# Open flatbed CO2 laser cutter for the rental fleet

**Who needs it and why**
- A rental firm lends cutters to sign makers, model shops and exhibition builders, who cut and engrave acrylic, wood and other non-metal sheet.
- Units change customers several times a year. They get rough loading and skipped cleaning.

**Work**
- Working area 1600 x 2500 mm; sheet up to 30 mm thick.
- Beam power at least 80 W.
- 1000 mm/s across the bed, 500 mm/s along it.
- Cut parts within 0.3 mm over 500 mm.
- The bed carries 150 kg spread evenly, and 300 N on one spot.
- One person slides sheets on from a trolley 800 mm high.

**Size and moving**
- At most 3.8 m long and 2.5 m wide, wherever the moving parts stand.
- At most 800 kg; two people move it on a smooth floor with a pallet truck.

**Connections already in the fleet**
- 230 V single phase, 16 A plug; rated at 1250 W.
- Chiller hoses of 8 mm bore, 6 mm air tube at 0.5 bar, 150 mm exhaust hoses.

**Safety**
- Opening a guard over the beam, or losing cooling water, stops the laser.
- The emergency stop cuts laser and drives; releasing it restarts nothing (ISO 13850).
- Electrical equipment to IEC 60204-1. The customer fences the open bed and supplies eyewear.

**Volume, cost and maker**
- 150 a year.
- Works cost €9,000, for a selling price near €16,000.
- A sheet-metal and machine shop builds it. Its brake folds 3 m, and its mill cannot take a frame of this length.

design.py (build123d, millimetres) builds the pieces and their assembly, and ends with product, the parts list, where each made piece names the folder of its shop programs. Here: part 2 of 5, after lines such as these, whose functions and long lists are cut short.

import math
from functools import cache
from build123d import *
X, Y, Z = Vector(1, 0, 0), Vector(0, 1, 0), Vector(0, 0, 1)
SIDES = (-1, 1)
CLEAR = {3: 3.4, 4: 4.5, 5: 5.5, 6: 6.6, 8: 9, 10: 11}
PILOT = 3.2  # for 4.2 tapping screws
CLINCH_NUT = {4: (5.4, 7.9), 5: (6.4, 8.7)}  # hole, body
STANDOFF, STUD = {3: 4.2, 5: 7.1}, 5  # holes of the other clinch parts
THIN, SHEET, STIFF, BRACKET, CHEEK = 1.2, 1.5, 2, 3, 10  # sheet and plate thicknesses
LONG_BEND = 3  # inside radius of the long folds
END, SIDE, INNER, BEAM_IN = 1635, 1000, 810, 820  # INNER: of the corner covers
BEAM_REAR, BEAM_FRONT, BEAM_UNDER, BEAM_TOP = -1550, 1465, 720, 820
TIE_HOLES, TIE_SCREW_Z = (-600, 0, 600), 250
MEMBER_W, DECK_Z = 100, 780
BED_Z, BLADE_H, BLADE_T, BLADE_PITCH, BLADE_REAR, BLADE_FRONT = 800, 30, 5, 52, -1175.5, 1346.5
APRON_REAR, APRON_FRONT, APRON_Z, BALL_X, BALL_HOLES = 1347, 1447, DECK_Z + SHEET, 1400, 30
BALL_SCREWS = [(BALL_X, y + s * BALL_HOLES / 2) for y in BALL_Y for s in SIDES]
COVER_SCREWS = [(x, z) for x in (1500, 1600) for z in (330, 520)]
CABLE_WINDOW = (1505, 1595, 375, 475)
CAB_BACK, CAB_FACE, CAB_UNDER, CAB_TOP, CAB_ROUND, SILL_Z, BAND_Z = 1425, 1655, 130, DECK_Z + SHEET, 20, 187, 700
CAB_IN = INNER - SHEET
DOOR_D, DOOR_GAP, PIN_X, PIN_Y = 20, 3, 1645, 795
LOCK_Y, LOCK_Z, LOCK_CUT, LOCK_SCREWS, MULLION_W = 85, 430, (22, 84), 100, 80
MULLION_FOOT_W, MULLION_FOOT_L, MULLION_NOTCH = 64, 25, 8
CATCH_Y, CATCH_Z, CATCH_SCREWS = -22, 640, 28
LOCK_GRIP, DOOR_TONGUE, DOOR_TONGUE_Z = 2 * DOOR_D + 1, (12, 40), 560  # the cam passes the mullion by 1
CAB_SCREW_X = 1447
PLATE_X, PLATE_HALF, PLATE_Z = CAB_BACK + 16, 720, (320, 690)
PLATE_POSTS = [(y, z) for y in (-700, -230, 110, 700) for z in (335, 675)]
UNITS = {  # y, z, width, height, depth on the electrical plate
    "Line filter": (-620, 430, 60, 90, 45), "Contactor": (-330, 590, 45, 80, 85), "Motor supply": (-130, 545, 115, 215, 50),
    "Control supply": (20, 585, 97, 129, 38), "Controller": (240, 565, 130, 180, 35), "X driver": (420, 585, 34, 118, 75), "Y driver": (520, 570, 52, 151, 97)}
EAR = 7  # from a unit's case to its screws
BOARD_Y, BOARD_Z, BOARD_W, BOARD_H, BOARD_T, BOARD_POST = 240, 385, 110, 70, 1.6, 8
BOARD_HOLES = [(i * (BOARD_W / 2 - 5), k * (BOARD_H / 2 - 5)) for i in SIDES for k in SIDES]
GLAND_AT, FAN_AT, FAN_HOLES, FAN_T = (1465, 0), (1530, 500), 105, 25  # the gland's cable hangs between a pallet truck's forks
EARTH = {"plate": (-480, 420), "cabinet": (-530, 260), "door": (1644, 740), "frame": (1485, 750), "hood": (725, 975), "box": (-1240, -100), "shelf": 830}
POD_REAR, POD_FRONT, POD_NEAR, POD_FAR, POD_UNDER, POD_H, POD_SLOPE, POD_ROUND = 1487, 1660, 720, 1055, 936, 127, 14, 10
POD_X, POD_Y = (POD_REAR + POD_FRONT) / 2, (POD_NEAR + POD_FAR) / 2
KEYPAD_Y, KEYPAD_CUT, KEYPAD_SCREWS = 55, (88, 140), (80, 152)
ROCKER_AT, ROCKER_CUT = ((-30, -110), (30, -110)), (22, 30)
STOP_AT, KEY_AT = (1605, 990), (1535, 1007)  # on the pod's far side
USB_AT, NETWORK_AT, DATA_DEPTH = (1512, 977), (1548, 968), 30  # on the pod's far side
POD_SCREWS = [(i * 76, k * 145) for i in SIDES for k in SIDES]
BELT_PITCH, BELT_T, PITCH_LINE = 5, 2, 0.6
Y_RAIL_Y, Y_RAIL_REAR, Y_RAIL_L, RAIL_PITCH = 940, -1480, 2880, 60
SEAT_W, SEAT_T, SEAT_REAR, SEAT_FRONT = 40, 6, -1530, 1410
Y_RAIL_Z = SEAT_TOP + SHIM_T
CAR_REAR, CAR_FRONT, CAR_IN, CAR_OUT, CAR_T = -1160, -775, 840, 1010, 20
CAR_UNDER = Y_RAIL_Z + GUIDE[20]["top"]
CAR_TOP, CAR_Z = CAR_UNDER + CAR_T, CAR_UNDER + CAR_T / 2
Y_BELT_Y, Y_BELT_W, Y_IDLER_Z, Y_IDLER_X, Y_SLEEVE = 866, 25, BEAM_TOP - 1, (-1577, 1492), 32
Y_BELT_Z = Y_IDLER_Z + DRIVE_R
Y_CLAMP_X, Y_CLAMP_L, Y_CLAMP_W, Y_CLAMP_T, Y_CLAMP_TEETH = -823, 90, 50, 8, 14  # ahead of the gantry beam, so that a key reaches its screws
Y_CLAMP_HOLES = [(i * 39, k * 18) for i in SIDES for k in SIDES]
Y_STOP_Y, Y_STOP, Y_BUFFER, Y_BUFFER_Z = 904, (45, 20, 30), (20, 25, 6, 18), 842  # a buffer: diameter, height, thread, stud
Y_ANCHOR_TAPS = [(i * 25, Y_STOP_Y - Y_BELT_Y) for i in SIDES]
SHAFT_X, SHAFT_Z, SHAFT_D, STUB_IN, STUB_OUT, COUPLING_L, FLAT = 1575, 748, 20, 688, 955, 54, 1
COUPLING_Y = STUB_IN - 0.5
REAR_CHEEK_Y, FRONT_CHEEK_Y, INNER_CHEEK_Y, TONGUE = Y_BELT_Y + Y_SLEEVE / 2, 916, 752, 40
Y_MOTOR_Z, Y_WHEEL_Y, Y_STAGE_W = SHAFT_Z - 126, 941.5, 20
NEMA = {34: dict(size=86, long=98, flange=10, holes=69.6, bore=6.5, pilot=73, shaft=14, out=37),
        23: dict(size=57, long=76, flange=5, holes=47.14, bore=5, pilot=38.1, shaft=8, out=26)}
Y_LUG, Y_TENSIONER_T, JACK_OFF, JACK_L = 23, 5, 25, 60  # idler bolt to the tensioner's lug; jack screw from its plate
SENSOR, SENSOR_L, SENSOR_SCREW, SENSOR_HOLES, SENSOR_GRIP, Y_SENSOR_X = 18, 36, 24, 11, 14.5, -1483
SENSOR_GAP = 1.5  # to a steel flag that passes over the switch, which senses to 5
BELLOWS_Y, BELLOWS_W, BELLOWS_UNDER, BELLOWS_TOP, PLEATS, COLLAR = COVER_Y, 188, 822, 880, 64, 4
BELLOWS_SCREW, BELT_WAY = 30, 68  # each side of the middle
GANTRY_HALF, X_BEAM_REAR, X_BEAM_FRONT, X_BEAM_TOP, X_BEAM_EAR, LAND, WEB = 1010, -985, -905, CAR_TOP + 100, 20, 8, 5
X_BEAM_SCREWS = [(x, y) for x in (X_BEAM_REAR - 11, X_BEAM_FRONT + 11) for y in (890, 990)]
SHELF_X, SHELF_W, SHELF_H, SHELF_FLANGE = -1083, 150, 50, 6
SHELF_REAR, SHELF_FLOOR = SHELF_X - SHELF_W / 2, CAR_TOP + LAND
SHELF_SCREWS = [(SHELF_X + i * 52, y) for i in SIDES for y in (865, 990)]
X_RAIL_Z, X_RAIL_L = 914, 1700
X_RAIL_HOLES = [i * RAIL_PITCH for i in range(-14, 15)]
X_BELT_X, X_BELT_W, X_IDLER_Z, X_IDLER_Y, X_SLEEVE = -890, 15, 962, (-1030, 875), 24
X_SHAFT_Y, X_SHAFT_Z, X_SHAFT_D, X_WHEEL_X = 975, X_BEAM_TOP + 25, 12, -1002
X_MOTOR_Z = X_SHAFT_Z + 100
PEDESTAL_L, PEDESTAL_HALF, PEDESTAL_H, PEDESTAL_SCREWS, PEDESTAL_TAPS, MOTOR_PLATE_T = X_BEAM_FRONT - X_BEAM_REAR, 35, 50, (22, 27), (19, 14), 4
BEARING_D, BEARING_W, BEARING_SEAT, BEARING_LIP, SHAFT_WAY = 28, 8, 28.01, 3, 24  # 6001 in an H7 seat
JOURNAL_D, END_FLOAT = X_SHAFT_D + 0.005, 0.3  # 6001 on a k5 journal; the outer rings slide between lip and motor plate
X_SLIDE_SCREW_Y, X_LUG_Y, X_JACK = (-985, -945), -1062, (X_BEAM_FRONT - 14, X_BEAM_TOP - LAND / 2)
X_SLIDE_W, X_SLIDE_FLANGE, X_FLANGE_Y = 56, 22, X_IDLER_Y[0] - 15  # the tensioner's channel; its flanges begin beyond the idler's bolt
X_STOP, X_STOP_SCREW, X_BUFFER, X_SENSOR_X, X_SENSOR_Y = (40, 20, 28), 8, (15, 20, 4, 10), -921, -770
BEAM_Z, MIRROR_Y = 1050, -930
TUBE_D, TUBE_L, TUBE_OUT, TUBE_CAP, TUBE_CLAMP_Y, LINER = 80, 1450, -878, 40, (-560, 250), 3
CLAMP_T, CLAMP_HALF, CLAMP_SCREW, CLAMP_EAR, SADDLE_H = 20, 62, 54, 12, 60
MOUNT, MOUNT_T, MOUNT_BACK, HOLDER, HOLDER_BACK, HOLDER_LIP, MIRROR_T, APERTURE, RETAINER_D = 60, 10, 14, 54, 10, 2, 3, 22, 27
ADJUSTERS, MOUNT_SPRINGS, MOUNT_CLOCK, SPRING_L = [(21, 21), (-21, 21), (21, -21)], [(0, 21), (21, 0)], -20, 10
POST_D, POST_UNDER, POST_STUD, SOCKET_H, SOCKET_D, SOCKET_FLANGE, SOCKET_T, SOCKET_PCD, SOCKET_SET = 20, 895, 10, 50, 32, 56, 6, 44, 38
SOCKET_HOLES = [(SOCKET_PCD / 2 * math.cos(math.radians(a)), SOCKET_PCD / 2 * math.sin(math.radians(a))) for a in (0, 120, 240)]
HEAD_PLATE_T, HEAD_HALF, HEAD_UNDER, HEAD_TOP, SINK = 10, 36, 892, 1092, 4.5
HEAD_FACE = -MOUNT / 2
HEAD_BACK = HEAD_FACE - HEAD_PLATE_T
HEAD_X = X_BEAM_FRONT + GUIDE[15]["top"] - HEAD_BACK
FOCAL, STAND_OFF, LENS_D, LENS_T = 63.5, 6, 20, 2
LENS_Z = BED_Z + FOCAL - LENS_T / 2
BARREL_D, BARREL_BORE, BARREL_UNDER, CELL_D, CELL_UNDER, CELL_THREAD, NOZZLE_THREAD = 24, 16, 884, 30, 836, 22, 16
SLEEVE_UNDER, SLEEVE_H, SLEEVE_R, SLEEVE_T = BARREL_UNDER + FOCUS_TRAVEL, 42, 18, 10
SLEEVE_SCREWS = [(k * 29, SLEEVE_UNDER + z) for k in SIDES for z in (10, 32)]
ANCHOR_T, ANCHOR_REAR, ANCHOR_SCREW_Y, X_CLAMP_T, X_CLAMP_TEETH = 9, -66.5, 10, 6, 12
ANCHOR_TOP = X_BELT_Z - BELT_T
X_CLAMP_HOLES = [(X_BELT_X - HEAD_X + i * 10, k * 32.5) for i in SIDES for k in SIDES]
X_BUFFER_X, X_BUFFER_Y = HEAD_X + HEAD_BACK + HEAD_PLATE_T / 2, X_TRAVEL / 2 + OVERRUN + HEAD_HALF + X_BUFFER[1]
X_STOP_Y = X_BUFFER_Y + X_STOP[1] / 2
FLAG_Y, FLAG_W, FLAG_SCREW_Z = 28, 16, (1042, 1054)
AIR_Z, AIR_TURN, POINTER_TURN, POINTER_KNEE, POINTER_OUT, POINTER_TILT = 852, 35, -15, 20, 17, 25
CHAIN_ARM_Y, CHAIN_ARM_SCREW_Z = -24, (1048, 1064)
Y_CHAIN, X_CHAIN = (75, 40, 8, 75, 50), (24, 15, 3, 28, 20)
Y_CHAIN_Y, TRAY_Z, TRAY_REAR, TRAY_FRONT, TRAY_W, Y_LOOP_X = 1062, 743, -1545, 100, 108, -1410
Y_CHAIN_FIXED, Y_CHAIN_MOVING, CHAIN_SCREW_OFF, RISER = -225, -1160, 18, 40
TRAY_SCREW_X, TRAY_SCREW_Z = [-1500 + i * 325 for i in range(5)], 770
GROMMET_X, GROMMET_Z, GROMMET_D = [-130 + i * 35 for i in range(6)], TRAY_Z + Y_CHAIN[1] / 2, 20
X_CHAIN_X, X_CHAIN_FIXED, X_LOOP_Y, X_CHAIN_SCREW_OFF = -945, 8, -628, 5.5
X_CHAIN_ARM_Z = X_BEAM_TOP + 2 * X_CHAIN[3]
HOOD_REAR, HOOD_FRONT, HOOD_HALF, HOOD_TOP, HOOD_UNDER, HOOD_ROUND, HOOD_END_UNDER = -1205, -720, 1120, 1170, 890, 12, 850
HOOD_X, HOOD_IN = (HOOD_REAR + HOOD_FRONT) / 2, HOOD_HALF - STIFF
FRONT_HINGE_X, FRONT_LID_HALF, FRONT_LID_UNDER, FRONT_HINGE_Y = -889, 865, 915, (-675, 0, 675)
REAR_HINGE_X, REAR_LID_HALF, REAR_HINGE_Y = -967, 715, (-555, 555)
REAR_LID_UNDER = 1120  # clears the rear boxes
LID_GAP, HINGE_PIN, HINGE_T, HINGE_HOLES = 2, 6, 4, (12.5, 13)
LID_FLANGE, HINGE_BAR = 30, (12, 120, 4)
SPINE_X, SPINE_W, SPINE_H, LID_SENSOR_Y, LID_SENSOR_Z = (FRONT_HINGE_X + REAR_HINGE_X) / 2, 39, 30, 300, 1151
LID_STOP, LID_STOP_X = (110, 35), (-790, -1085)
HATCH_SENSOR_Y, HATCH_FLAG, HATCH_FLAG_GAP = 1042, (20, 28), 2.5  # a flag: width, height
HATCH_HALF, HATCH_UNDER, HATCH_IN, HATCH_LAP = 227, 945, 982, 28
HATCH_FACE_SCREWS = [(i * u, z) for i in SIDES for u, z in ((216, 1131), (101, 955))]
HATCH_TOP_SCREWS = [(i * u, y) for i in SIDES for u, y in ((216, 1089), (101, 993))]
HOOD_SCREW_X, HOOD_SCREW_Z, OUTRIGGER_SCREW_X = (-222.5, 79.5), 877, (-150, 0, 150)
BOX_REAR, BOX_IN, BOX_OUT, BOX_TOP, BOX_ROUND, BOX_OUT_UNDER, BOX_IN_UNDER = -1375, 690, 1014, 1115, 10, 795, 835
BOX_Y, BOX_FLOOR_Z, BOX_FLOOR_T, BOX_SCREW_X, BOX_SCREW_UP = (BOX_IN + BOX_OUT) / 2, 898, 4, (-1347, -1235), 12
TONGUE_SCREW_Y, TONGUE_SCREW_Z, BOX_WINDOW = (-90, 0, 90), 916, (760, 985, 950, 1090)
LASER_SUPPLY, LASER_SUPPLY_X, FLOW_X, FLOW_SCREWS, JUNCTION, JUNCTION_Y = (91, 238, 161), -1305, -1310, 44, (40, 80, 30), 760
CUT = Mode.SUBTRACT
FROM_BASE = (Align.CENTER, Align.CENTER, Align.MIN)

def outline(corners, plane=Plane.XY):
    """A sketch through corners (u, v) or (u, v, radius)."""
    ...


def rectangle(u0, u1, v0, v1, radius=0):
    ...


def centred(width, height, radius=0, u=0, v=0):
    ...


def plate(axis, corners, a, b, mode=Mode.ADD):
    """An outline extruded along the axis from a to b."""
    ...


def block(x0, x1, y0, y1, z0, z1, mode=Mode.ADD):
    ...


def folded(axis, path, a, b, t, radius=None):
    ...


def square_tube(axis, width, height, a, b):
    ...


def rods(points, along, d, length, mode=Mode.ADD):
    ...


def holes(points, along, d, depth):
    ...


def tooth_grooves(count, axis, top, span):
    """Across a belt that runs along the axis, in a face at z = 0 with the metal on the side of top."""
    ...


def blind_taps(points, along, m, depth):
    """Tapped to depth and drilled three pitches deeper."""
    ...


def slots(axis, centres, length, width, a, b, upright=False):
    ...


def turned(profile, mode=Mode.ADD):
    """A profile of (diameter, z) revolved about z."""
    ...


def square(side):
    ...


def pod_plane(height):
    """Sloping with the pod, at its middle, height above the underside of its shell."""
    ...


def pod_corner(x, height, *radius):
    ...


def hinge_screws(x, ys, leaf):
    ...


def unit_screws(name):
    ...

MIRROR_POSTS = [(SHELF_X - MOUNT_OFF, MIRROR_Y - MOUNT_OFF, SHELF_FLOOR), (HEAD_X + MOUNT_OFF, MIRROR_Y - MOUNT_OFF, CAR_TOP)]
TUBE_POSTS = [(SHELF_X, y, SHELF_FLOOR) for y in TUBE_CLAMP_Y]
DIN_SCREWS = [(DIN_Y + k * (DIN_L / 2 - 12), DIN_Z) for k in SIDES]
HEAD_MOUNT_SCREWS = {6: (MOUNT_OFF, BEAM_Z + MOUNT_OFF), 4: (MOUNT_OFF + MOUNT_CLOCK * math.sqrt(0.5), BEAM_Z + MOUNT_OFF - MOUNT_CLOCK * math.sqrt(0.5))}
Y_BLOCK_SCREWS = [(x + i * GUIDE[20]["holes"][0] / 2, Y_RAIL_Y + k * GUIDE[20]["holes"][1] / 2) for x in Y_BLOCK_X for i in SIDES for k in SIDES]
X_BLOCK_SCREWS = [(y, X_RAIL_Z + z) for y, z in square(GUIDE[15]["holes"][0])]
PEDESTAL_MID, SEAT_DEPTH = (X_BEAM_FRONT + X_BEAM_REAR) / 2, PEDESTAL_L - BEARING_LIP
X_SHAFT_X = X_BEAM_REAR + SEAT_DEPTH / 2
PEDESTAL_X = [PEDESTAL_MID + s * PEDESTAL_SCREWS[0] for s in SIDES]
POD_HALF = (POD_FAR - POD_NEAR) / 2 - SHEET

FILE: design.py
def make_pod_shell():
    lip, top, under = 22, pod_plane(POD_H), pod_plane(0)
    with BuildPart() as shell:
        folded("y", [pod_corner(POD_FRONT - lip, 0), pod_corner(POD_FRONT, 0), pod_corner(POD_FRONT, POD_H, POD_ROUND - SHEET), pod_corner(POD_REAR, POD_H, POD_ROUND - SHEET), pod_corner(POD_REAR, 0), pod_corner(POD_REAR + lip, 0)],
               POD_Y - POD_HALF, POD_Y + POD_HALF, SHEET)
        for cut in (centred(*KEYPAD_CUT, 3, 0, KEYPAD_Y), *[centred(*ROCKER_CUT, 0, u, v) for u, v in ROCKER_AT]):
            extrude(outline(cut, top), SHEET, dir=-top.z_dir, mode=CUT)
        holes([top.from_local_coords((i * KEYPAD_SCREWS[0] / 2, KEYPAD_Y + k * KEYPAD_SCREWS[1] / 2)) for i in SIDES for k in SIDES], -top.z_dir, CLEAR[3], SHEET)
        holes([under.from_local_coords(p) for p in POD_SCREWS], under.z_dir, PILOT, SHEET)
    return shell.part


def make_pod_near_cheek():
    with BuildPart() as cheek:
        plate("y", [pod_corner(POD_REAR, -STIFF, 3), pod_corner(POD_FRONT, -STIFF, 3), pod_corner(POD_FRONT, POD_H, POD_ROUND), pod_corner(POD_REAR, POD_H, POD_ROUND)], -SHEET / 2, SHEET / 2)
    return cheek.part


def make_pod_far_cheek():
    with BuildPart() as cheek:
        add(make_pod_near_cheek())
        holes([(x, -SHEET, z) for x, z in (STOP_AT, KEY_AT, USB_AT, NETWORK_AT)], Y, 22.4, 2 * SHEET)  # IEC 60947-5-1, 22 mm operators and sockets
    return cheek.part


# Cabinet

DOOR_BACK = CAB_FACE - DOOR_D


def make_cabinet_shell():
    with BuildPart() as shell:
        folded("y", [(BEAM_FRONT - 5, BEAM_UNDER), (CAB_BACK, BEAM_UNDER), (CAB_BACK, CAB_UNDER), (CAB_FACE, CAB_UNDER), (CAB_FACE, SILL_Z), (DOOR_BACK, SILL_Z)], -CAB_IN, CAB_IN, SHEET, LONG_BEND)
        holes([(CAB_BACK, y, TIE_SCREW_Z) for y in TIE_HOLES], X, CLEAR[5], SHEET)
        holes([(CAB_SCREW_X, y, BEAM_UNDER) for y in TIE_HOLES], -Z, CLEAR[5], SHEET)
        holes([(CAB_BACK, y, z) for y, z in PLATE_POSTS], X, STANDOFF[5], SHEET)
        holes([(CAB_BACK, *EARTH["cabinet"])], X, STUD, SHEET)
        holes([(*GLAND_AT, CAB_UNDER)], Z, 20.5, SHEET)
        holes([(PIN_X, s * PIN_Y, SILL_Z) for s in SIDES], -Z, 6.5, SHEET)
        holes([(FAN_AT[0] + u, FAN_AT[1] + v, CAB_UNDER) for u, v in square(FAN_HOLES)], Z, CLEAR[4], SHEET)
        slots("z", [(FAN_AT[0], s * FAN_AT[1] + i * 11) for s in SIDES for i in range(-4, 5)], 90, 7, CAB_UNDER, CAB_UNDER + SHEET)  # air inlet and outlet
    return shell.part


def make_cabinet_side():
    rebate, edge = DOOR_BACK - 7, LONG_BEND + SHEET
    with BuildPart() as side:
        plate("y", [(CAB_BACK, CAB_UNDER, edge), (CAB_FACE, CAB_UNDER, edge), (CAB_FACE, SILL_Z, edge), (rebate, SILL_Z), (rebate, BAND_Z), (CAB_FACE, BAND_Z, 3), (CAB_FACE, CAB_TOP, CAB_ROUND),
                    (BEAM_FRONT + 1, CAB_TOP), (BEAM_FRONT + 1, BEAM_UNDER - 1), (CAB_BACK, BEAM_UNDER - 1)], -SHEET / 2, SHEET / 2)
        plate("y", rectangle(*CABLE_WINDOW, 15), -SHEET, SHEET, CUT)
        holes([(SHAFT_X, -SHEET, SHAFT_Z)], Y, SHAFT_D + 6, 2 * SHEET)
        holes([(x, -SHEET, z) for x, z in COVER_SCREWS], Y, CLEAR[4], 2 * SHEET)
    return side.part


def make_cabinet_top():
    with BuildPart() as top:  # lies on the bearing cheeks; its rear edge is screwed down under the apron
        folded("y", [(DOOR_BACK, BAND_Z), (CAB_FACE, BAND_Z), (CAB_FACE, CAB_TOP, CAB_ROUND - SHEET), (BALL_X - 25, CAB_TOP)], 0.5 - CAB_IN, CAB_IN - 0.5, SHEET)
        holes([(x, y, DECK_Z) for x, y in BALL_SCREWS], Z, CLEAR[4], SHEET)
        holes([(PIN_X, s * PIN_Y, BAND_Z) for s in SIDES], Z, 6.5, SHEET)
    return top.part


def make_mullion():
    half, floor = MULLION_W / 2, CAB_UNDER + SHEET
    with BuildPart() as mullion:  # its foot is welded to the cabinet's floor
        folded("z", [(-DOOR_D, -half), (0, -half), (0, half), (-DOOR_D, half)], floor + MULLION_NOTCH, BAND_Z - DOOR_GAP, SHEET)
        folded("y", [(-MULLION_FOOT_L, floor), (0, floor), (0, floor + MULLION_NOTCH)], -MULLION_FOOT_W / 2, MULLION_FOOT_W / 2, SHEET)
        holes([(0, CATCH_Y, CATCH_Z + k * CATCH_SCREWS / 2) for k in SIDES], -X, CLEAR[3], SHEET)
    return mullion.part


DOOR_Z, DOOR_HALF = (SILL_Z + BAND_Z) / 2, (BAND_Z - SILL_Z) / 2 - DOOR_GAP


def make_near_door():
    inner, outer, zone = -DOOR_GAP / 2, DOOR_GAP - INNER, 2 * SHEET
    with BuildPart() as door:  # a tray with its face at x = 0
        folded("z", [(-DOOR_D, outer), (0, outer), (0, inner), (-DOOR_D, inner)], zone - DOOR_HALF, DOOR_HALF - zone, SHEET)
        folded("y", [(-DOOR_D, -DOOR_HALF), (0, -DOOR_HALF), (0, DOOR_HALF), (-DOOR_D, DOOR_HALF)], outer + zone, inner - zone, SHEET)
        for s in SIDES:
            holes([(PIN_X - CAB_FACE, -PIN_Y, s * DOOR_HALF)], Z * -s, 6.1, SHEET)
        holes([(EARTH["door"][0] - CAB_FACE, -EARTH["door"][1], -DOOR_HALF)], Z, STUD, SHEET)
    return door.part


def make_far_door():
    with BuildPart() as door:
        add(mirror(make_near_door(), Plane.XZ, mode=Mode.PRIVATE))
        block(-DOOR_D, STIFF + 1.5 - DOOR_D, 0, DOOR_TONGUE[0] + 2, -DOOR_HALF, DOOR_HALF, CUT)  # room for the near door's tongue
        plate("x", centred(*LOCK_CUT, 3, LOCK_Y, LOCK_Z - DOOR_Z), -SHEET, 0, CUT)
        holes([(0, LOCK_Y, LOCK_Z - DOOR_Z + k * LOCK_SCREWS / 2) for k in SIDES], -X, CLEAR[4], SHEET)
    return door.part


def make_door_tongue():
    length, high = DOOR_TONGUE
    with BuildPart() as tongue:  # lies behind the far door's edge, so that the one key shuts both doors
        plate("x", [(0, -high / 2), (length, -high / 2, 3), (length, high / 2, 3), (0, high / 2)], 0, STIFF)
    return tongue.part


DOOR_PIN = [(0, -4), (5, -4), (6, -3.5), (6, 0), (10, 0), (10, DOOR_GAP - 0.1), (6, DOOR_GAP - 0.1), (6, 9), (4.5, 10), (0, 10)]


def make_door_pin():
    with BuildPart() as pin:
        turned(DOOR_PIN)
    return pin.part


LOCK_SPINDLE_Z, LOCK_SQUARE = 25, 8


def make_lock_cam():
    with BuildPart() as cam:
        plate("z", rectangle(-10, 58, -10, 10, 8), 0, BRACKET)
        plate("z", centred(LOCK_SQUARE + 0.2, LOCK_SQUARE + 0.2), 0, BRACKET, CUT)
    return cam.part


def make_electrical_plate():
    with BuildPart() as sheet:
        plate("x", rectangle(-PLATE_HALF, PLATE_HALF, *PLATE_Z, 5), 0, STIFF)
        holes([(0, y, z) for y, z in PLATE_POSTS], X, CLEAR[5], STIFF)
        holes([(0, y, z) for y, z in DIN_SCREWS + [p for name in UNITS for p in unit_screws(name)]], X, CLINCH_NUT[4][0], STIFF)
        holes([(0, BOARD_Y + u, BOARD_Z + v) for u, v in BOARD_HOLES], X, STANDOFF[3], STIFF)
        holes([(0, *EARTH["plate"])], X, STUD, STIFF)
    return sheet.part


def make_interlock_board():
    with BuildPart() as board:
        plate("z", centred(BOARD_W, BOARD_H), 0, BOARD_T)
        holes([(u, v, 0) for u, v in BOARD_HOLES], Z, 3.2, BOARD_T)
    return board.part


# Y drive and carriages

def shaft_profile(d, start, end, lead=0.5):
    return [(0, start), (d - 2 * lead, start), (d, start + lead), (d, end - lead), (d - 2 * lead, end), (0, end)]


SHAFT_FIT = 0.04  # off the shaft
STUB_PROFILE = shaft_profile(SHAFT_D - SHAFT_FIT, 0, STUB_OUT - STUB_IN)
STUB_FLATS, FLAT_L = [COUPLING_L / 4, Y_BELT_Y - STUB_IN, Y_WHEEL_Y - STUB_IN], 16


def make_stub_shaft():
    with BuildPart() as shaft:
        turned(STUB_PROFILE)
        for z in STUB_FLATS:
            block(SHAFT_D / 2 - FLAT, SHAFT_D, -SHAFT_D, SHAFT_D, z - FLAT_L / 2, z + FLAT_L / 2, CUT)
    return shaft.part


DIMPLE_D, DIMPLE_DEPTH = 6.2, 2
DIMPLE_TIP = SHAFT_D / 2 - DIMPLE_DEPTH - 0.3 * (DIMPLE_D - 0.77 * 6)  # where an M6 set screw bears on the drill's cone


def make_cross_shaft():
    pockets = [Vector(SHAFT_D / 2, 0, s * (COUPLING_Y - COUPLING_L / 4)) for s in SIDES]
    with BuildPart() as shaft:  # each coupling's set screw stands in a pocket
        rods([(0, 0, 1 - STUB_IN)], Z, SHAFT_D, 2 * (STUB_IN - 1))
        holes(pockets, -X, DIMPLE_D, DIMPLE_DEPTH)
        with Locations(*[Plane(origin=p - X * DIMPLE_DEPTH, z_dir=-X) for p in pockets]):
            Cone(DIMPLE_D / 2, 0, 0.3 * DIMPLE_D, align=FROM_BASE, mode=CUT)
    return shaft.part


def ring_profile(bore, d, length, lead=0.3):
    return [(bore, 0), (d - 2 * lead, 0), (d, lead), (d, length - lead), (d - 2 * lead, length), (bore, length)]


Y_SPACER = ring_profile(8.2, 19, FRONT_CHEEK_Y - REAR_CHEEK_Y)
X_SPACER = ring_profile(8.2, 15, BRACKET)


def make_y_idler_spacer():
    with BuildPart() as spacer:
        turned(Y_SPACER)
    return spacer.part


def make_x_idler_spacer():
    with BuildPart() as spacer:
        turned(X_SPACER)
    return spacer.part


def make_y_tensioner():
    with BuildPart() as slide:  # the idler's bolt at the origin; the jack screw pushes on the end of the side beam
        folded("z", [(-Y_LUG - Y_TENSIONER_T, JACK_OFF + 10), (-Y_LUG - Y_TENSIONER_T, 0), (15, 0)], -15, 15, Y_TENSIONER_T)
        holes([(0, 0, 0)], Y, CLEAR[8], Y_TENSIONER_T)
        holes([(-Y_LUG, JACK_OFF, 0)], -X, 5, Y_TENSIONER_T)
    return slide.part


CAR_OUTLINE, CAR_SINK = rectangle(CAR_REAR, CAR_FRONT, CAR_IN, CAR_OUT, 3), 5.5


def carriage(side):
    plate("z", [(x, side * y, r) for x, y, r in CAR_OUTLINE], 0, CAR_T)
    sunk = [(x, side * y, CAR_T) for x, y in Y_BLOCK_SCREWS + [(Y_CLAMP_X + u, Y_BELT_Y + v) for u, v in Y_CLAMP_HOLES + Y_ANCHOR_TAPS]]
    holes(sunk, -Z, CLEAR[5], CAR_T)
    holes(sunk, -Z, 10, CAR_SINK)
    holes([(x, side * y, 0) for x, y in X_BEAM_SCREWS + SHELF_SCREWS], Z, 6, CAR_T)
    blind_taps([(HOOD_X + x, side * CAR_OUT, CAR_T / 2) for x in OUTRIGGER_SCREW_X], Y * -side, 5, 11)
    for x, way in ((CAR_REAR, X), (CAR_FRONT, -X)):
        blind_taps([(x, side * BELLOWS_Y + k * BELLOWS_SCREW, CAR_T / 2) for k in SIDES], way, 4, 8.5)


def make_far_carriage():
    with BuildPart() as car:
        carriage(1)
    return car.part


def make_near_carriage():
    x, y, _ = MIRROR_POSTS[1]
    with BuildPart() as car:
        carriage(-1)
        blind_taps([(x + u, y + v, CAR_T) for u, v in SOCKET_HOLES], -Z, 4, 11.5)
    return car.part


Y_ANCHOR_H = CAR_UNDER - Y_BELT_Z - BELT_T


def make_y_belt_anchor():
    with BuildPart() as anchor:  # its outer side is screwed solid to the carriage and meets the buffers
        plate("z", rectangle(-Y_CLAMP_L / 2, Y_CLAMP_L / 2, -Y_CLAMP_W / 2, Y_STOP_Y - Y_BELT_Y + 12, 2), 0, Y_ANCHOR_H)
        holes([(u, v, 0) for u, v in Y_CLAMP_HOLES], Z, CLEAR[5], Y_ANCHOR_H)
        holes([(u, v, 0) for u, v in Y_ANCHOR_TAPS], Z, 5, Y_ANCHOR_H)
    return anchor.part


def make_y_belt_clamp():
    with BuildPart() as clamp:  # the belt's two ends meet in it, each with seven teeth
        plate("z", centred(Y_CLAMP_L, Y_CLAMP_W), -Y_CLAMP_T, 0)
        tooth_grooves(Y_CLAMP_TEETH, "x", -1, Y_CLAMP_W)
        holes([(u, v, 0) for u, v in Y_CLAMP_HOLES], -Z, 5, Y_CLAMP_T)
    return clamp.part


BELLOWS_END = rectangle(-BELLOWS_W / 2, BELLOWS_W / 2, BELLOWS_UNDER + 2, BELLOWS_TOP, 2)


def make_bellows_plate():
    belt, step, rail = Y_BELT_Y - Y_BELT_W / 2 - 4 - BELLOWS_Y, Y_STOP_Y + Y_STOP[1] / 2 + 4 - BELLOWS_Y, Y_RAIL_Y + SEAT_W / 2 + 3 - BELLOWS_Y
    over_stop, over_switch = Y_BUFFER_Z + Y_BUFFER[0] / 2 + 3, Y_RAIL_Z + SENSOR + SENSOR_GAP
    with BuildPart() as end:  # on the carriage; the rear one is the home switch's flag
        plate("x", BELLOWS_END, -BRACKET / 2, BRACKET / 2)
        plate("x", [(belt, BEAM_TOP), (rail, BEAM_TOP), (rail, over_switch, 2), (step, over_switch), (step, over_stop, 2), (belt, over_stop, 2)], -BRACKET, BRACKET, CUT)
        holes([(-BRACKET, k * BELLOWS_SCREW, CAR_Z) for k in SIDES], X, CLEAR[4], 2 * BRACKET)
    return end.part


def make_bellows_frame():
    with BuildPart() as end:  # on the corner cover
        plate("x", BELLOWS_END, 0, STIFF)
        plate("x", rectangle(-BELT_WAY, BELT_WAY, BEAM_TOP, CAR_UNDER, 2), 0, STIFF, CUT)
        holes([(0, k * BELLOWS_SCREW, CAR_Z) for k in SIDES], X, CLEAR[4], STIFF)
    return end.part


def make_chain_tray():
    high = TRAY_SCREW_Z + 14
    with BuildPart() as tray:
        folded("x", [(0, high), (0, TRAY_Z - STIFF), (TRAY_W, TRAY_Z - STIFF), (TRAY_W, high - 10)], TRAY_REAR, TRAY_FRONT, STIFF)
        block(GROMMET_X[0] - 25, TRAY_FRONT, -STIFF, 2 * STIFF, TRAY_Z - 2 * STIFF, high, CUT)
        holes([(x, 0, TRAY_SCREW_Z) for x in TRAY_SCREW_X], Y, CLEAR[5], STIFF)
        holes([(Y_CHAIN_FIXED, Y_CHAIN_Y - SIDE + k * CHAIN_SCREW_OFF, TRAY_Z) for k in SIDES], -Z, CLINCH_NUT[4][0], STIFF)
    return tray.part


def make_chain_riser():
    with BuildPart() as riser:
        square_tube("y", RISER, RISER, -Y_CHAIN[0] / 2, Y_CHAIN[0] / 2)
        holes([(0, k * CHAIN_SCREW_OFF, -RISER / 2) for k in SIDES], Z, CLEAR[4], RISER)
    return riser.part


# Gantry beam, shelf and X drive

X_BEAM_SECTION = [(X_BEAM_REAR - X_BEAM_EAR, CAR_TOP), (X_BEAM_FRONT + X_BEAM_EAR, CAR_TOP), (X_BEAM_FRONT + X_BEAM_EAR, CAR_TOP + LAND), (X_BEAM_FRONT, CAR_TOP + LAND),
                  (X_BEAM_FRONT, X_BEAM_TOP), (X_BEAM_REAR, X_BEAM_TOP), (X_BEAM_REAR, CAR_TOP + LAND), (X_BEAM_REAR - X_BEAM_EAR, CAR_TOP + LAND)]
X_BEAM_HOLLOW = [p[:2] for p in rectangle(X_BEAM_REAR + WEB, X_BEAM_FRONT - LAND, CAR_TOP + WEB, X_BEAM_TOP - LAND)]
SHELF_SECTION = [(SHELF_X + u, CAR_TOP + v) for u, v in [(-SHELF_W / 2, 0), (SHELF_W / 2, 0), (SHELF_W / 2, SHELF_H), (SHELF_W / 2 - SHELF_FLANGE, SHELF_H), (SHELF_W / 2 - SHELF_FLANGE, LAND),
                                                         (SHELF_FLANGE - SHELF_W / 2, LAND), (SHELF_FLANGE - SHELF_W / 2, SHELF_H), (-SHELF_W / 2, SHELF_H)]]


def make_gantry_beam():
    with BuildPart() as beam:
        plate("y", X_BEAM_SECTION, -GANTRY_HALF, GANTRY_HALF)
        plate("y", X_BEAM_HOLLOW, -GANTRY_HALF, GANTRY_HALF, CUT)
        holes([(x, s * y, CAR_TOP) for x, y in X_BEAM_SCREWS for s in SIDES], Z, CLEAR[6], LAND)
        holes([(X_BEAM_FRONT, y, X_RAIL_Z) for y in X_RAIL_HOLES], -X, 4, LAND)  # spotted through the rail, which is clamped on as their jig
        holes([(X_BEAM_FRONT, y, X_IDLER_Z) for y in X_SLIDE_SCREW_Y] + [(X_BEAM_FRONT, s * X_STOP_Y, X_RAIL_Z + k * X_STOP_SCREW) for s in SIDES for k in SIDES], -X, 5, LAND)
        holes([(X_BEAM_FRONT, X_IDLER_Y[1], X_IDLER_Z)], -X, 8, LAND)
        holes([(X_SENSOR_X + k * SENSOR_HOLES / 2, X_SENSOR_Y - SENSOR_SCREW, X_BEAM_TOP) for k in SIDES], -Z, 3, LAND)
        holes([(X_CHAIN_X, X_CHAIN_FIXED + k * X_CHAIN_SCREW_OFF, X_BEAM_TOP) for k in SIDES], -Z, 3, LAND)
        holes([(x, X_SHAFT_Y + k * PEDESTAL_SCREWS[1], X_BEAM_TOP) for x in PEDESTAL_X for k in SIDES], -Z, 5, LAND)
    return beam.part


def make_tube_shelf():
    with BuildPart() as shelf:
        plate("y", SHELF_SECTION, -GANTRY_HALF, GANTRY_HALF)
        holes([(x, s * y, CAR_TOP) for x, y in SHELF_SCREWS for s in SIDES], Z, CLEAR[6], LAND)
        holes([(x + u, y + v, CAR_TOP) for x, y, _ in TUBE_POSTS + MIRROR_POSTS[:1] for u, v in SOCKET_HOLES] + [(SHELF_X + 45, JUNCTION_Y + k * (JUNCTION[1] / 2 + EAR), CAR_TOP) for k in SIDES], Z, 4, LAND)
        holes([(SHELF_REAR, s * BOX_Y + y, TONGUE_SCREW_Z) for y in TONGUE_SCREW_Y for s in SIDES], X, 5, SHELF_FLANGE)
        holes([(SHELF_X, EARTH["shelf"], CAR_TOP)], Z, 5, LAND)
    return shelf.part


def make_x_stop():
    length, width, high = X_STOP
    with BuildPart() as stop:  # holds a buffer in line with the head plate's edge
        block(0, length, -width / 2, width / 2, -high / 2, high / 2)
        holes([(0, 0, k * X_STOP_SCREW) for k in SIDES], X, CLEAR[5], length)
        holes([(X_BUFFER_X - X_BEAM_FRONT, -width / 2, 0)], Y, X_BUFFER[2], width)
    return stop.part


def make_bearing_pedestal():
    end = PEDESTAL_L / 2
    with BuildPart() as pedestal:  # both bearings slide into one bore and lie between its lip and the motor plate on its +z end
        plate("z", centred(2 * PEDESTAL_HALF, PEDESTAL_H), -end, end)
        holes([(0, 0, end)], -Z, SHAFT_WAY, PEDESTAL_L)
        holes([(0, 0, end)], -Z, BEARING_SEAT, SEAT_DEPTH)
        chamfer([edge for edge in pedestal.edges().filter_by(GeomType.CIRCLE) if abs(edge.arc_center.Z) > end - 0.1], 0.3)
        blind_taps([(k * PEDESTAL_TAPS[0], PEDESTAL_TAPS[1], end) for k in SIDES], -Z, 4, 13.5)
        holes([(k * PEDESTAL_SCREWS[1], -PEDESTAL_H / 2, s * PEDESTAL_SCREWS[0]) for k in SIDES for s in SIDES], Y, CLEAR[5], PEDESTAL_H)
    return pedestal.part


X_SHOULDER = (SEAT_DEPTH - END_FLOAT) / 2 - BEARING_W
X_SHAFT_FLATS, X_FLAT_L, X_COLLAR_D = [X_WHEEL_X - X_SHAFT_X, X_BELT_X - X_SHAFT_X], 12, 15


def x_shaft_profile(grinding=0):
    rear, front, seat, slip, journal = X_SHAFT_FLATS[0] - 10, X_SHAFT_FLATS[1] + 10, JOURNAL_D + grinding, X_SHAFT_D - SHAFT_FIT, X_SHOULDER + BEARING_W + 1
    return [(0, rear), (slip - 1, rear), (slip, rear + 0.5), (slip, -journal - 1), (seat, -journal), (seat, -X_SHOULDER), (X_COLLAR_D, -X_SHOULDER),
            (X_COLLAR_D, X_SHOULDER), (seat, X_SHOULDER), (seat, journal), (slip, journal + 1), (slip, front - 0.5), (slip - 1, front), (0, front)]


def make_countershaft():
    with BuildPart() as shaft:
        turned(x_shaft_profile())
        for z in X_SHAFT_FLATS:
            block(X_SHAFT_D / 2 - FLAT, X_SHAFT_D, -X_SHAFT_D, X_SHAFT_D, z - X_FLAT_L / 2, z + X_FLAT_L / 2, CUT)
    return shaft.part


def make_x_motor_plate():
    motor, up = NEMA[23], X_MOTOR_Z - X_SHAFT_Z
    with BuildPart() as mount:
        plate("x", rectangle(-PEDESTAL_HALF, PEDESTAL_HALF, -20, up + 34, 4), -MOTOR_PLATE_T, 0)
        holes([(0, 0, 0)], -X, SHAFT_WAY, MOTOR_PLATE_T)
        holes([(0, k * PEDESTAL_TAPS[0], PEDESTAL_TAPS[1]) for k in SIDES], -X, CLEAR[4], MOTOR_PLATE_T)
        slots("x", [(0, up)], motor["pilot"] + 4.5, motor["pilot"] + 0.5, -MOTOR_PLATE_T, 0, True)  # NEMA 23, slotted to tension the belt
        slots("x", [(u, up + v) for u, v in square(motor["holes"])], CLEAR[4] + 4, CLEAR[4], -MOTOR_PLATE_T, 0, True)
    return mount.part


def make_x_tensioner():
    half, tail = X_SLIDE_W / 2, X_SLIDE_SCREW_Y[1] + 20
    web = half - 2 * BRACKET
    with BuildPart() as slide:  # a channel on the beam's front face, which keeps the idler square; the jack screw pushes on the beam's end
        folded("z", [(X_JACK[0] - X_BEAM_FRONT - 12, X_LUG_Y), (BRACKET, X_LUG_Y), (BRACKET, tail)], -web, web, BRACKET)
        folded("y", [(X_SLIDE_FLANGE, half), (0, half), (0, -half), (X_SLIDE_FLANGE, -half)], X_FLANGE_Y, tail, BRACKET)
        holes([(0, X_IDLER_Y[0], 0)], X, CLEAR[8], BRACKET)
        slots("x", [(y, 0) for y in X_SLIDE_SCREW_Y], CLEAR[5] + 12, CLEAR[5], 0, BRACKET)
        holes([(X_JACK[0] - X_BEAM_FRONT, X_LUG_Y, X_JACK[1] - X_IDLER_Z)], Y, 5, BRACKET)
    return slide.part


# Tube clamps and mirror mounts

SOCKET_PROFILE = [(POST_D, 0), (SOCKET_FLANGE, 0), (SOCKET_FLANGE, SOCKET_T - 0.5), (SOCKET_FLANGE - 1, SOCKET_T), (SOCKET_D, SOCKET_T), (SOCKET_D, SOCKET_H - 1), (SOCKET_D - 2, SOCKET_H), (POST_D + 1, SOCKET_H), (POST_D, SOCKET_H - 0.5)]


def make_post_socket():
    with BuildPart() as socket:
        turned(SOCKET_PROFILE)
        holes([(u, v, 0) for u, v in SOCKET_HOLES], Z, CLEAR[4], SOCKET_T)
        holes([(0, 0, SOCKET_SET)], X, 5, SOCKET_D)
    return socket.part

def post_profile(top):
    d, low = POST_D - 0.06, POST_UNDER - top
    return [(0, low), (d - 2, low), (d, low + 1), (d, -0.5), (d - 1, 0), (4.6, 0), (4.6, 2), (6, 2), (6, POST_STUD - 0.7), (4.6, POST_STUD), (0, POST_STUD)]


def make_tube_post():
    with BuildPart() as post:
        turned(post_profile(BEAM_Z - SADDLE_H))
    return post.part


def make_mirror_post():
    with BuildPart() as post:
        turned(post_profile(BEAM_Z - MOUNT / 2))
    return post.part


CLAMP_R, CLAMP_GAP = TUBE_D / 2 + LINER - 0.4, 1


def make_tube_saddle():
    with BuildPart() as saddle:
        plate("z", [(-CLAMP_HALF, -CLAMP_GAP, 1), (-CLAMP_HALF, -CLAMP_GAP - 20, 6), (-22, -SADDLE_H, 6), (22, -SADDLE_H, 6), (CLAMP_HALF, -CLAMP_GAP - 20, 6), (CLAMP_HALF, -CLAMP_GAP, 1)], -CLAMP_T / 2, CLAMP_T / 2)
        Cylinder(CLAMP_R, CLAMP_T, mode=CUT)
        blind_taps([(k * CLAMP_SCREW, -CLAMP_GAP, 0) for k in SIDES], -Y, 5, 13)
        blind_taps([(0, -SADDLE_H, 0)], Y, 6, POST_STUD + 1.5)
    return saddle.part


def make_tube_strap():
    ear, hoop = CLAMP_GAP + CLAMP_EAR, CLAMP_R + 6
    with BuildPart() as strap:
        plate("z", [(-CLAMP_HALF, CLAMP_GAP, 1), (CLAMP_HALF, CLAMP_GAP, 1), (CLAMP_HALF, ear, 2), (hoop - 3, ear, 3.2), (hoop - 3, hoop - 18, 10), (18, hoop + 2, 10), (-18, hoop + 2, 10),
                    (3 - hoop, hoop - 18, 10), (3 - hoop, ear, 3.2), (-CLAMP_HALF, ear, 2)], -CLAMP_T / 2, CLAMP_T / 2)
        Cylinder(CLAMP_R, CLAMP_T, mode=CUT)
        holes([(k * CLAMP_SCREW, CLAMP_GAP, 0) for k in SIDES], Y, CLEAR[5], CLAMP_EAR)
    return strap.part


def make_mirror_frame():
    with BuildPart() as frame:  # the mirror's face is at the origin and looks along +z
        plate("z", centred(MOUNT, MOUNT, 3), -MOUNT_BACK - MOUNT_T, -MOUNT_BACK)
        holes([(0, 0, -MOUNT_BACK)], -Z, RETAINER_D + 3, MOUNT_T)
        holes([(u, v, -MOUNT_BACK) for u, v in ADJUSTERS], -Z, 5, MOUNT_T)
        holes([(u, v, -MOUNT_BACK) for u, v in MOUNT_SPRINGS], -Z, CLEAR[4], MOUNT_T)
        holes([(0, -MOUNT / 2, -MOUNT_BACK - MOUNT_T / 2)], Y, 6, MOUNT / 2)
        blind_taps([(MOUNT_CLOCK, -MOUNT / 2, -MOUNT_BACK - MOUNT_T / 2)], Y, 4, 11.5)
    return frame.part


def make_mirror_holder():
    with BuildPart() as holder:
        plate("z", centred(HOLDER, HOLDER, 3), -HOLDER_BACK, HOLDER_LIP)
        holes([(0, 0, HOLDER_LIP)], -Z, APERTURE, HOLDER_LIP)
        holes([(0, 0, 0)], -Z, RETAINER_D - 1, HOLDER_BACK)
        holes([(0, 0, -HOLDER_BACK)], Z, RETAINER_D, HOLDER_BACK - 2)
        holes([(u, v, HOLDER_LIP) for u, v in MOUNT_SPRINGS], -Z, 4, HOLDER_BACK + HOLDER_LIP)
    return holder.part


def lock_ring_profile(bore, d, length):
    return ring_profile(bore, d, length, 0.6)


RETAINER, LENS_RING, RING_KEY = lock_ring_profile(14, RETAINER_D, 8), lock_ring_profile(14, CELL_THREAD, 5), 1.5


def make_mirror_retainer():
    with BuildPart() as ring:
        turned(RETAINER)
        holes([(k * 10, 0, 0) for k in SIDES], Z, 2.5, 8)  # for a pin spanner
    return ring.part


SPRING_OUTER, SPRING_WIRE, SPRING_COILS, SPRING_FREE = 6.5, 0.9, 5, 13


def make_mirror_spring():
    with BuildPart() as spring:
        turned([(SPRING_OUTER - 2 * SPRING_WIRE, 0), (SPRING_OUTER, 0), (SPRING_OUTER, SPRING_L), (SPRING_OUTER - 2 * SPRING_WIRE, SPRING_L)])
    return spring.part


# Head

def make_head_plate():
    with BuildPart() as head:
        plate("x", rectangle(-HEAD_HALF, HEAD_HALF, HEAD_UNDER, HEAD_TOP, 4), HEAD_BACK, HEAD_FACE)
        plate("x", centred(40, 52, 8, 0, 1002), HEAD_BACK, HEAD_FACE, CUT)
        sunk = [(HEAD_FACE, y, z) for y, z in X_BLOCK_SCREWS + [(k * ANCHOR_SCREW_Y, ANCHOR_TOP - ANCHOR_T / 2) for k in SIDES]]
        holes(sunk, -X, CLEAR[4], HEAD_PLATE_T)
        holes(sunk, -X, 8, SINK)
        holes([(HEAD_FACE, y, z) for y, z in SLEEVE_SCREWS + [(CHAIN_ARM_Y, z) for z in CHAIN_ARM_SCREW_Z] + [(FLAG_Y, z) for z in FLAG_SCREW_Z]], -X, 4, HEAD_PLATE_T)
        for m, (y, z) in HEAD_MOUNT_SCREWS.items():
            holes([(HEAD_FACE, y, z)], -X, CLEAR[m], HEAD_PLATE_T)
    return head.part


ANCHOR_OUTLINE = rectangle(ANCHOR_REAR, HEAD_BACK, -HEAD_HALF, HEAD_HALF, 1)


def make_x_belt_anchor():
    with BuildPart() as anchor:
        plate("z", ANCHOR_OUTLINE, -ANCHOR_T, 0)
        holes([(u, v, 0) for u, v in X_CLAMP_HOLES], -Z, 3, ANCHOR_T)
        blind_taps([(HEAD_BACK, k * ANCHOR_SCREW_Y, -ANCHOR_T / 2) for k in SIDES], -X, 4, 12)
    return anchor.part


def make_x_belt_clamp():
    with BuildPart() as clamp:  # the belt's two ends meet in it, each with six teeth
        plate("z", ANCHOR_OUTLINE, 0, X_CLAMP_T)
        tooth_grooves(X_CLAMP_TEETH, "y", 1, -2 * ANCHOR_REAR)
        holes([(u, v, 0) for u, v in X_CLAMP_HOLES], Z, CLEAR[3], X_CLAMP_T)
    return clamp.part


def make_home_flag():
    x, under, over = X_SENSOR_X - HEAD_X, X_BEAM_TOP + SENSOR + SENSOR_GAP, X_CHAIN_ARM_Z - BRACKET
    with BuildPart() as flag:  # reaches over the belt and down to the home switch
        folded("y", [(x - SENSOR / 2, under), (x + 13, under), (x + 13, over), (HEAD_BACK, over), (HEAD_BACK, FLAG_SCREW_Z[1] + 7)], -FLAG_W / 2, FLAG_W / 2, STIFF)
        holes([(HEAD_BACK, 0, z) for z in FLAG_SCREW_Z], -X, CLEAR[4], STIFF)
    return flag.part


def make_chain_arm():
    x = X_CHAIN_X - HEAD_X
    with BuildPart() as arm:
        folded("y", [(x - X_CHAIN[0] / 2, X_CHAIN_ARM_Z - BRACKET), (HEAD_BACK, X_CHAIN_ARM_Z - BRACKET), (HEAD_BACK, CHAIN_ARM_SCREW_Z[1] + 8)], -12, 12, BRACKET)
        holes([(HEAD_BACK, 0, z) for z in CHAIN_ARM_SCREW_Z], -X, CLEAR[4], BRACKET)
        holes([(x, k * X_CHAIN_SCREW_OFF, X_CHAIN_ARM_Z) for k in SIDES], -Z, 3, BRACKET)
    return arm.part


def make_barrel_sleeve():
    wing = HEAD_FACE + SLEEVE_T
    with BuildPart() as sleeve:
        plate("z", [(HEAD_FACE, -HEAD_HALF, 1), (wing, -HEAD_HALF, 1), (wing, -SLEEVE_R, 6.5), (SLEEVE_R, -SLEEVE_R, 12), (SLEEVE_R, SLEEVE_R, 12), (wing, SLEEVE_R, 6.5), (wing, HEAD_HALF, 1), (HEAD_FACE, HEAD_HALF, 1)], 0, SLEEVE_H)
        holes([(0, 0, 0)], Z, BARREL_D, SLEEVE_H)
        holes([(HEAD_FACE, y, z - SLEEVE_UNDER) for y, z in SLEEVE_SCREWS], X, CLEAR[4], SLEEVE_T)
        holes([(0, 0, SLEEVE_H / 2)], X, 5, SLEEVE_R)
    return sleeve.part


BARREL_L, BARREL_FIT, SPIGOT = SLEEVE_UNDER + SLEEVE_H - BARREL_UNDER, 0.06, 10
BARREL_PROFILE = [(BARREL_BORE, -SPIGOT), (CELL_THREAD - 1.4, -SPIGOT), (CELL_THREAD, 0.7 - SPIGOT), (CELL_THREAD, -2), (CELL_THREAD - 1.4, -2), (CELL_THREAD - 1.4, 0), (BARREL_D - BARREL_FIT, 0),
                  (BARREL_D - BARREL_FIT, BARREL_L), (BARREL_D + 3, BARREL_L), (BARREL_D + 3, BARREL_L + 5), (BARREL_BORE, BARREL_L + 5)]
CELL_L, CELL_SEAT = BARREL_UNDER - SHEET - CELL_UNDER, LENS_Z - CELL_UNDER
CELL_PROFILE = [(NOZZLE_THREAD, 0), (CELL_D - 3, 0), (CELL_D, 1.5), (CELL_D, CELL_L - 0.5), (CELL_D - 1, CELL_L), (CELL_THREAD, CELL_L), (CELL_THREAD, CELL_SEAT + 2), (CELL_THREAD - 1, CELL_SEAT + 2),
                (CELL_THREAD - 1, CELL_SEAT), (NOZZLE_THREAD - 1, CELL_SEAT), (NOZZLE_THREAD - 1, SPIGOT), (NOZZLE_THREAD, SPIGOT)]
NOZZLE_L = CELL_UNDER - BED_Z - STAND_OFF
NOZZLE_BORES = [(10, 8), (10, -14), (6, -15.2), (6, -24), (3, -24.9)]  # they clear the cone from a lens that is lit to 14 across
NOZZLE_PROFILE = [(3, -NOZZLE_L), (4.5, -NOZZLE_L), (24, -6), (24, 0), (NOZZLE_THREAD - 1.4, 0), (NOZZLE_THREAD - 1.4, 2), (NOZZLE_THREAD, 2), (NOZZLE_THREAD, 7.3), (NOZZLE_THREAD - 1.4, 8), *NOZZLE_BORES]


def make_lens_barrel():
    with BuildPart() as barrel:
        turned(BARREL_PROFILE)
    return barrel.part


def make_lens_cell():
    with BuildPart() as cell:
        turned(CELL_PROFILE)
        holes([(0, 0, AIR_Z - CELL_UNDER)], X, 5, CELL_D)
    return cell.part


def make_lens_ring():
    with BuildPart() as ring:
        turned(LENS_RING)
        holes([(k * 8.7, 0, 0) for k in SIDES], Z, RING_KEY, 5)  # for a pin spanner
    return ring.part


def make_nozzle():
    with BuildPart() as nozzle:
        turned(NOZZLE_PROFILE)
    return nozzle.part


POINTER_WAY = Vector(math.cos(math.radians(POINTER_TILT)), 0, -math.sin(math.radians(POINTER_TILT)))
POINTER_SEAT = Plane(origin=X * POINTER_KNEE + POINTER_WAY * POINTER_OUT, x_dir=POINTER_WAY, z_dir=POINTER_WAY.cross(Y))


def make_pointer_bracket():
    tip = X * POINTER_KNEE + POINTER_WAY * (POINTER_OUT + 10)
    with BuildPart() as bracket:  # clamped between barrel and lens cell; the tab aims the pointer at the focus
        folded("y", [(-CELL_D / 2, 0), (POINTER_KNEE, 0), (tip.X, tip.Z)], -14, 14, SHEET)
        holes([(0, 0, 0)], Z, CELL_THREAD + 0.2, SHEET)
        holes([POINTER_SEAT.origin], POINTER_SEAT.z_dir, 12.3, SHEET)
    return bracket.part


# Gantry housing, about its own middle line

HOOD_W = (HOOD_FRONT - HOOD_REAR) / 2
OUTRIGGER_Z = HOOD_END_UNDER + BRACKET


def make_outrigger():
    top, half = HOOD_SCREW_Z + 12, HOOD_W - 2
    with BuildPart() as outrigger:  # carries the hood and closes it from below
        folded("x", [(CAR_OUT, top - 8), (CAR_OUT, HOOD_END_UNDER), (HOOD_IN, HOOD_END_UNDER), (HOOD_IN, top)], -half, half, BRACKET)
        holes([(x, CAR_OUT, CAR_Z) for x in OUTRIGGER_SCREW_X], Y, CLEAR[5], BRACKET)
        holes([(s * x, HOOD_IN, HOOD_SCREW_Z) for x in HOOD_SCREW_X for s in SIDES], -Y, CLINCH_NUT[5][0], BRACKET)
        holes([(Y_CHAIN_MOVING - HOOD_X, Y_CHAIN_Y + k * CHAIN_SCREW_OFF, HOOD_END_UNDER) for k in SIDES], Z, CLINCH_NUT[4][0], BRACKET)
    return outrigger.part


def make_hood():
    half, gap, hatch = HOOD_HALF - THIN, LID_GAP / 2, HATCH_HALF - HATCH_LAP
    with BuildPart() as hood:
        folded("y", [(HOOD_W, HOOD_UNDER), (HOOD_W, HOOD_TOP), (-HOOD_W, HOOD_TOP), (-HOOD_W, HOOD_UNDER)], -half, half, THIN, HOOD_ROUND - THIN)
        block(FRONT_HINGE_X - HOOD_X - gap, HOOD_W, -FRONT_LID_HALF, FRONT_LID_HALF, HOOD_UNDER, HOOD_TOP, CUT)
        block(-HOOD_W, REAR_HINGE_X - HOOD_X + gap, -REAR_LID_HALF, REAR_LID_HALF, REAR_LID_UNDER, HOOD_TOP, CUT)
        for s in SIDES:
            block(-hatch, hatch, s * (HATCH_IN + HATCH_LAP), s * (HOOD_HALF - 45), HOOD_TOP - THIN, HOOD_TOP, CUT)
            block(-HOOD_W, THIN - HOOD_W, s * BOX_IN, s * BOX_OUT, HOOD_UNDER, BOX_FLOOR_Z + 2, CUT)
            plate("x", [(s * y, z, r) for y, z, r in rectangle(*BOX_WINDOW, 15)], -HOOD_W, THIN - HOOD_W, CUT)
        block(-HOOD_W, THIN - HOOD_W, BOX_OUT, Y_CHAIN_Y + Y_CHAIN[0] / 2 + 5, HOOD_UNDER, OUTRIGGER_Z + RISER + Y_CHAIN[1] + 6, CUT)
        holes([(x - HOOD_X, y, HOOD_TOP) for x, y in hinge_screws(FRONT_HINGE_X, FRONT_HINGE_Y, -1) + hinge_screws(REAR_HINGE_X, REAR_HINGE_Y, 1)], -Z, CLEAR[4], THIN)
        holes([(u, s * y, HOOD_TOP) for u, y in HATCH_TOP_SCREWS for s in SIDES], -Z, PILOT, THIN)
        holes([(-HOOD_W, *EARTH["hood"])], X, STUD, THIN)
    return hood.part


def make_hood_end():
    half, hatch, top = HOOD_W - THIN, HATCH_HALF - HATCH_LAP, HOOD_TOP - THIN
    with BuildPart() as end:
        plate("y", [(-half, HOOD_END_UNDER, 4), (half, HOOD_END_UNDER, 4), (half, top, HOOD_ROUND - THIN), (-half, top, HOOD_ROUND - THIN)], -STIFF / 2, STIFF / 2)
        plate("y", rectangle(-hatch, hatch, HATCH_UNDER + HATCH_LAP, top - 25, 10), -STIFF, STIFF, CUT)
        holes([(u, -STIFF, z) for u, z in HATCH_FACE_SCREWS], Y, PILOT, 2 * STIFF)
        holes([(u, -STIFF, HOOD_SCREW_Z) for u in HOOD_SCREW_X], Y, CLEAR[5], 2 * STIFF)
    return end.part


def make_hood_hatch():
    face, top = HOOD_HALF + THIN, HOOD_TOP + THIN
    with BuildPart() as hatch:
        folded("x", [(face, HATCH_UNDER), (face, top), (HATCH_IN, top)], -HATCH_HALF, HATCH_HALF, THIN)
        fillet(hatch.edges().filter_by(Axis.Y).group_by(Axis.Z)[0] + hatch.edges().filter_by(Axis.Z).group_by(Axis.Y)[0], 12)
        holes([(u, HOOD_HALF, z) for u, z in HATCH_FACE_SCREWS], Y, CLEAR[4], THIN)
        holes([(u, y, HOOD_TOP) for u, y in HATCH_TOP_SCREWS], Z, CLEAR[4], THIN)
    return hatch.part


def make_hatch_flag():
    width, high = HATCH_FLAG
    with BuildPart() as flag:  # hangs from the hatch, through the hood's top, in front of the hatch switch
        block(0, STIFF, -width / 2, width / 2, -high, 0)
    return flag.part


def make_hood_spine():
    half, top = SPINE_W / 2, HOOD_TOP - THIN
    with BuildPart() as spine:  # carries the lids from one hood end to the other
        folded("y", [(half, top - SPINE_H), (half, top), (-half, top), (-half, top - SPINE_H)], -HOOD_IN, HOOD_IN, BRACKET)
        for s in SIDES:
            holes([(s * half, LID_SENSOR_Y - SENSOR_SCREW, LID_SENSOR_Z + k * SENSOR_HOLES / 2) for k in SIDES], X * -s, 3, BRACKET)
            holes([(half, s * (HATCH_SENSOR_Y - SENSOR_SCREW), LID_SENSOR_Z + k * SENSOR_HOLES / 2) for k in SIDES], -X, 3, BRACKET)
    return spine.part


def make_hinge_bar():
    width, length, thick = HINGE_BAR
    with BuildPart() as bar:  # under each leaf: takes its screws and spreads its friction over the sheet
        block(-width / 2, width / 2, -length / 2, length / 2, -thick, 0)
        holes([(0, k * HINGE_HOLES[1], 0) for k in SIDES], -Z, 4, thick)
    return bar.part


def make_lid_stop():
    with BuildPart() as stop:
        plate("z", centred(*LID_STOP, 4), -STIFF, 0)
    return stop.part


def lid(reach, under, half, hinges):
    """A lid that runs along +x from its hinge line and down the hood's wall; the flange under its hinges lies 2.5 from the lid switch."""
    folded("y", [(reach - 16, under), (reach, under), (reach, HOOD_TOP, HOOD_ROUND - THIN), (LID_GAP / 2, HOOD_TOP), (LID_GAP / 2, HOOD_TOP - LID_FLANGE)], LID_GAP - half, half - LID_GAP, THIN, LONG_BEND)
    holes([(x, y, HOOD_TOP) for x, y in hinge_screws(0, hinges, 1)], -Z, CLEAR[4], THIN)


def make_front_lid():
    with BuildPart() as cover:
        lid(HOOD_FRONT - FRONT_HINGE_X, FRONT_LID_UNDER, FRONT_LID_HALF, FRONT_HINGE_Y)
    return cover.part


def make_rear_lid():
    with BuildPart() as cover:
        lid(REAR_HINGE_X - HOOD_REAR, REAR_LID_UNDER + 2 * LID_GAP, REAR_LID_HALF, REAR_HINGE_Y)
    return cover.part


BOX_HALF, BOX_FRONT = (BOX_OUT - BOX_IN) / 2 - THIN, HOOD_REAR - 0.5


def make_box_band():
    with BuildPart() as band:
        folded("y", [(BOX_FRONT, BOX_TOP), (BOX_REAR, BOX_TOP), (BOX_REAR, BOX_FLOOR_Z + 2)], -BOX_HALF, BOX_HALF, THIN, BOX_ROUND - THIN)
        slots("x", [(s * 70, 940 + i * 16) for s in SIDES for i in range(8)], 110, 6, BOX_REAR, BOX_REAR + THIN)  # vents
    return band.part


def box_cheek(under):
    plate("y", [(BOX_REAR, under, 4), (BOX_FRONT, under, 4), (BOX_FRONT, BOX_TOP), (BOX_REAR, BOX_TOP, BOX_ROUND)], -THIN / 2, THIN / 2)
    holes([(x, -THIN, under + BOX_SCREW_UP) for x in BOX_SCREW_X], Y, CLEAR[4], 2 * THIN)


def make_box_outer_cheek():
    with BuildPart() as cheek:
        box_cheek(BOX_OUT_UNDER)
    return cheek.part


def make_box_inner_cheek():
    with BuildPart() as cheek:
        box_cheek(BOX_IN_UNDER)
    return cheek.part


def box_floor(side):
    """Straddles the bellows and the rear corner cover; its tongue is screwed to the tube shelf."""
    legs = {side: BOX_OUT_UNDER, -side: BOX_IN_UNDER}
    folded("x", [(BOX_HALF, legs[1] + 2), (BOX_HALF, BOX_FLOOR_Z), (-BOX_HALF, BOX_FLOOR_Z), (-BOX_HALF, legs[-1] + 2)], BOX_REAR + 3, BOX_FRONT - 3, BOX_FLOOR_T)
    folded("y", [(BOX_FRONT - 20, BOX_FLOOR_Z - BOX_FLOOR_T), (SHELF_REAR, BOX_FLOOR_Z - BOX_FLOOR_T), (SHELF_REAR, CAR_TOP + SHELF_H)], -120, 120, BOX_FLOOR_T)
    holes([(SHELF_REAR, y, TONGUE_SCREW_Z) for y in TONGUE_SCREW_Y], -X, CLEAR[5], BOX_FLOOR_T)
    for s, under in legs.items():
        holes([(x, s * BOX_HALF, under + BOX_SCREW_UP) for x in BOX_SCREW_X], Y * -s, 4, BOX_FLOOR_T)
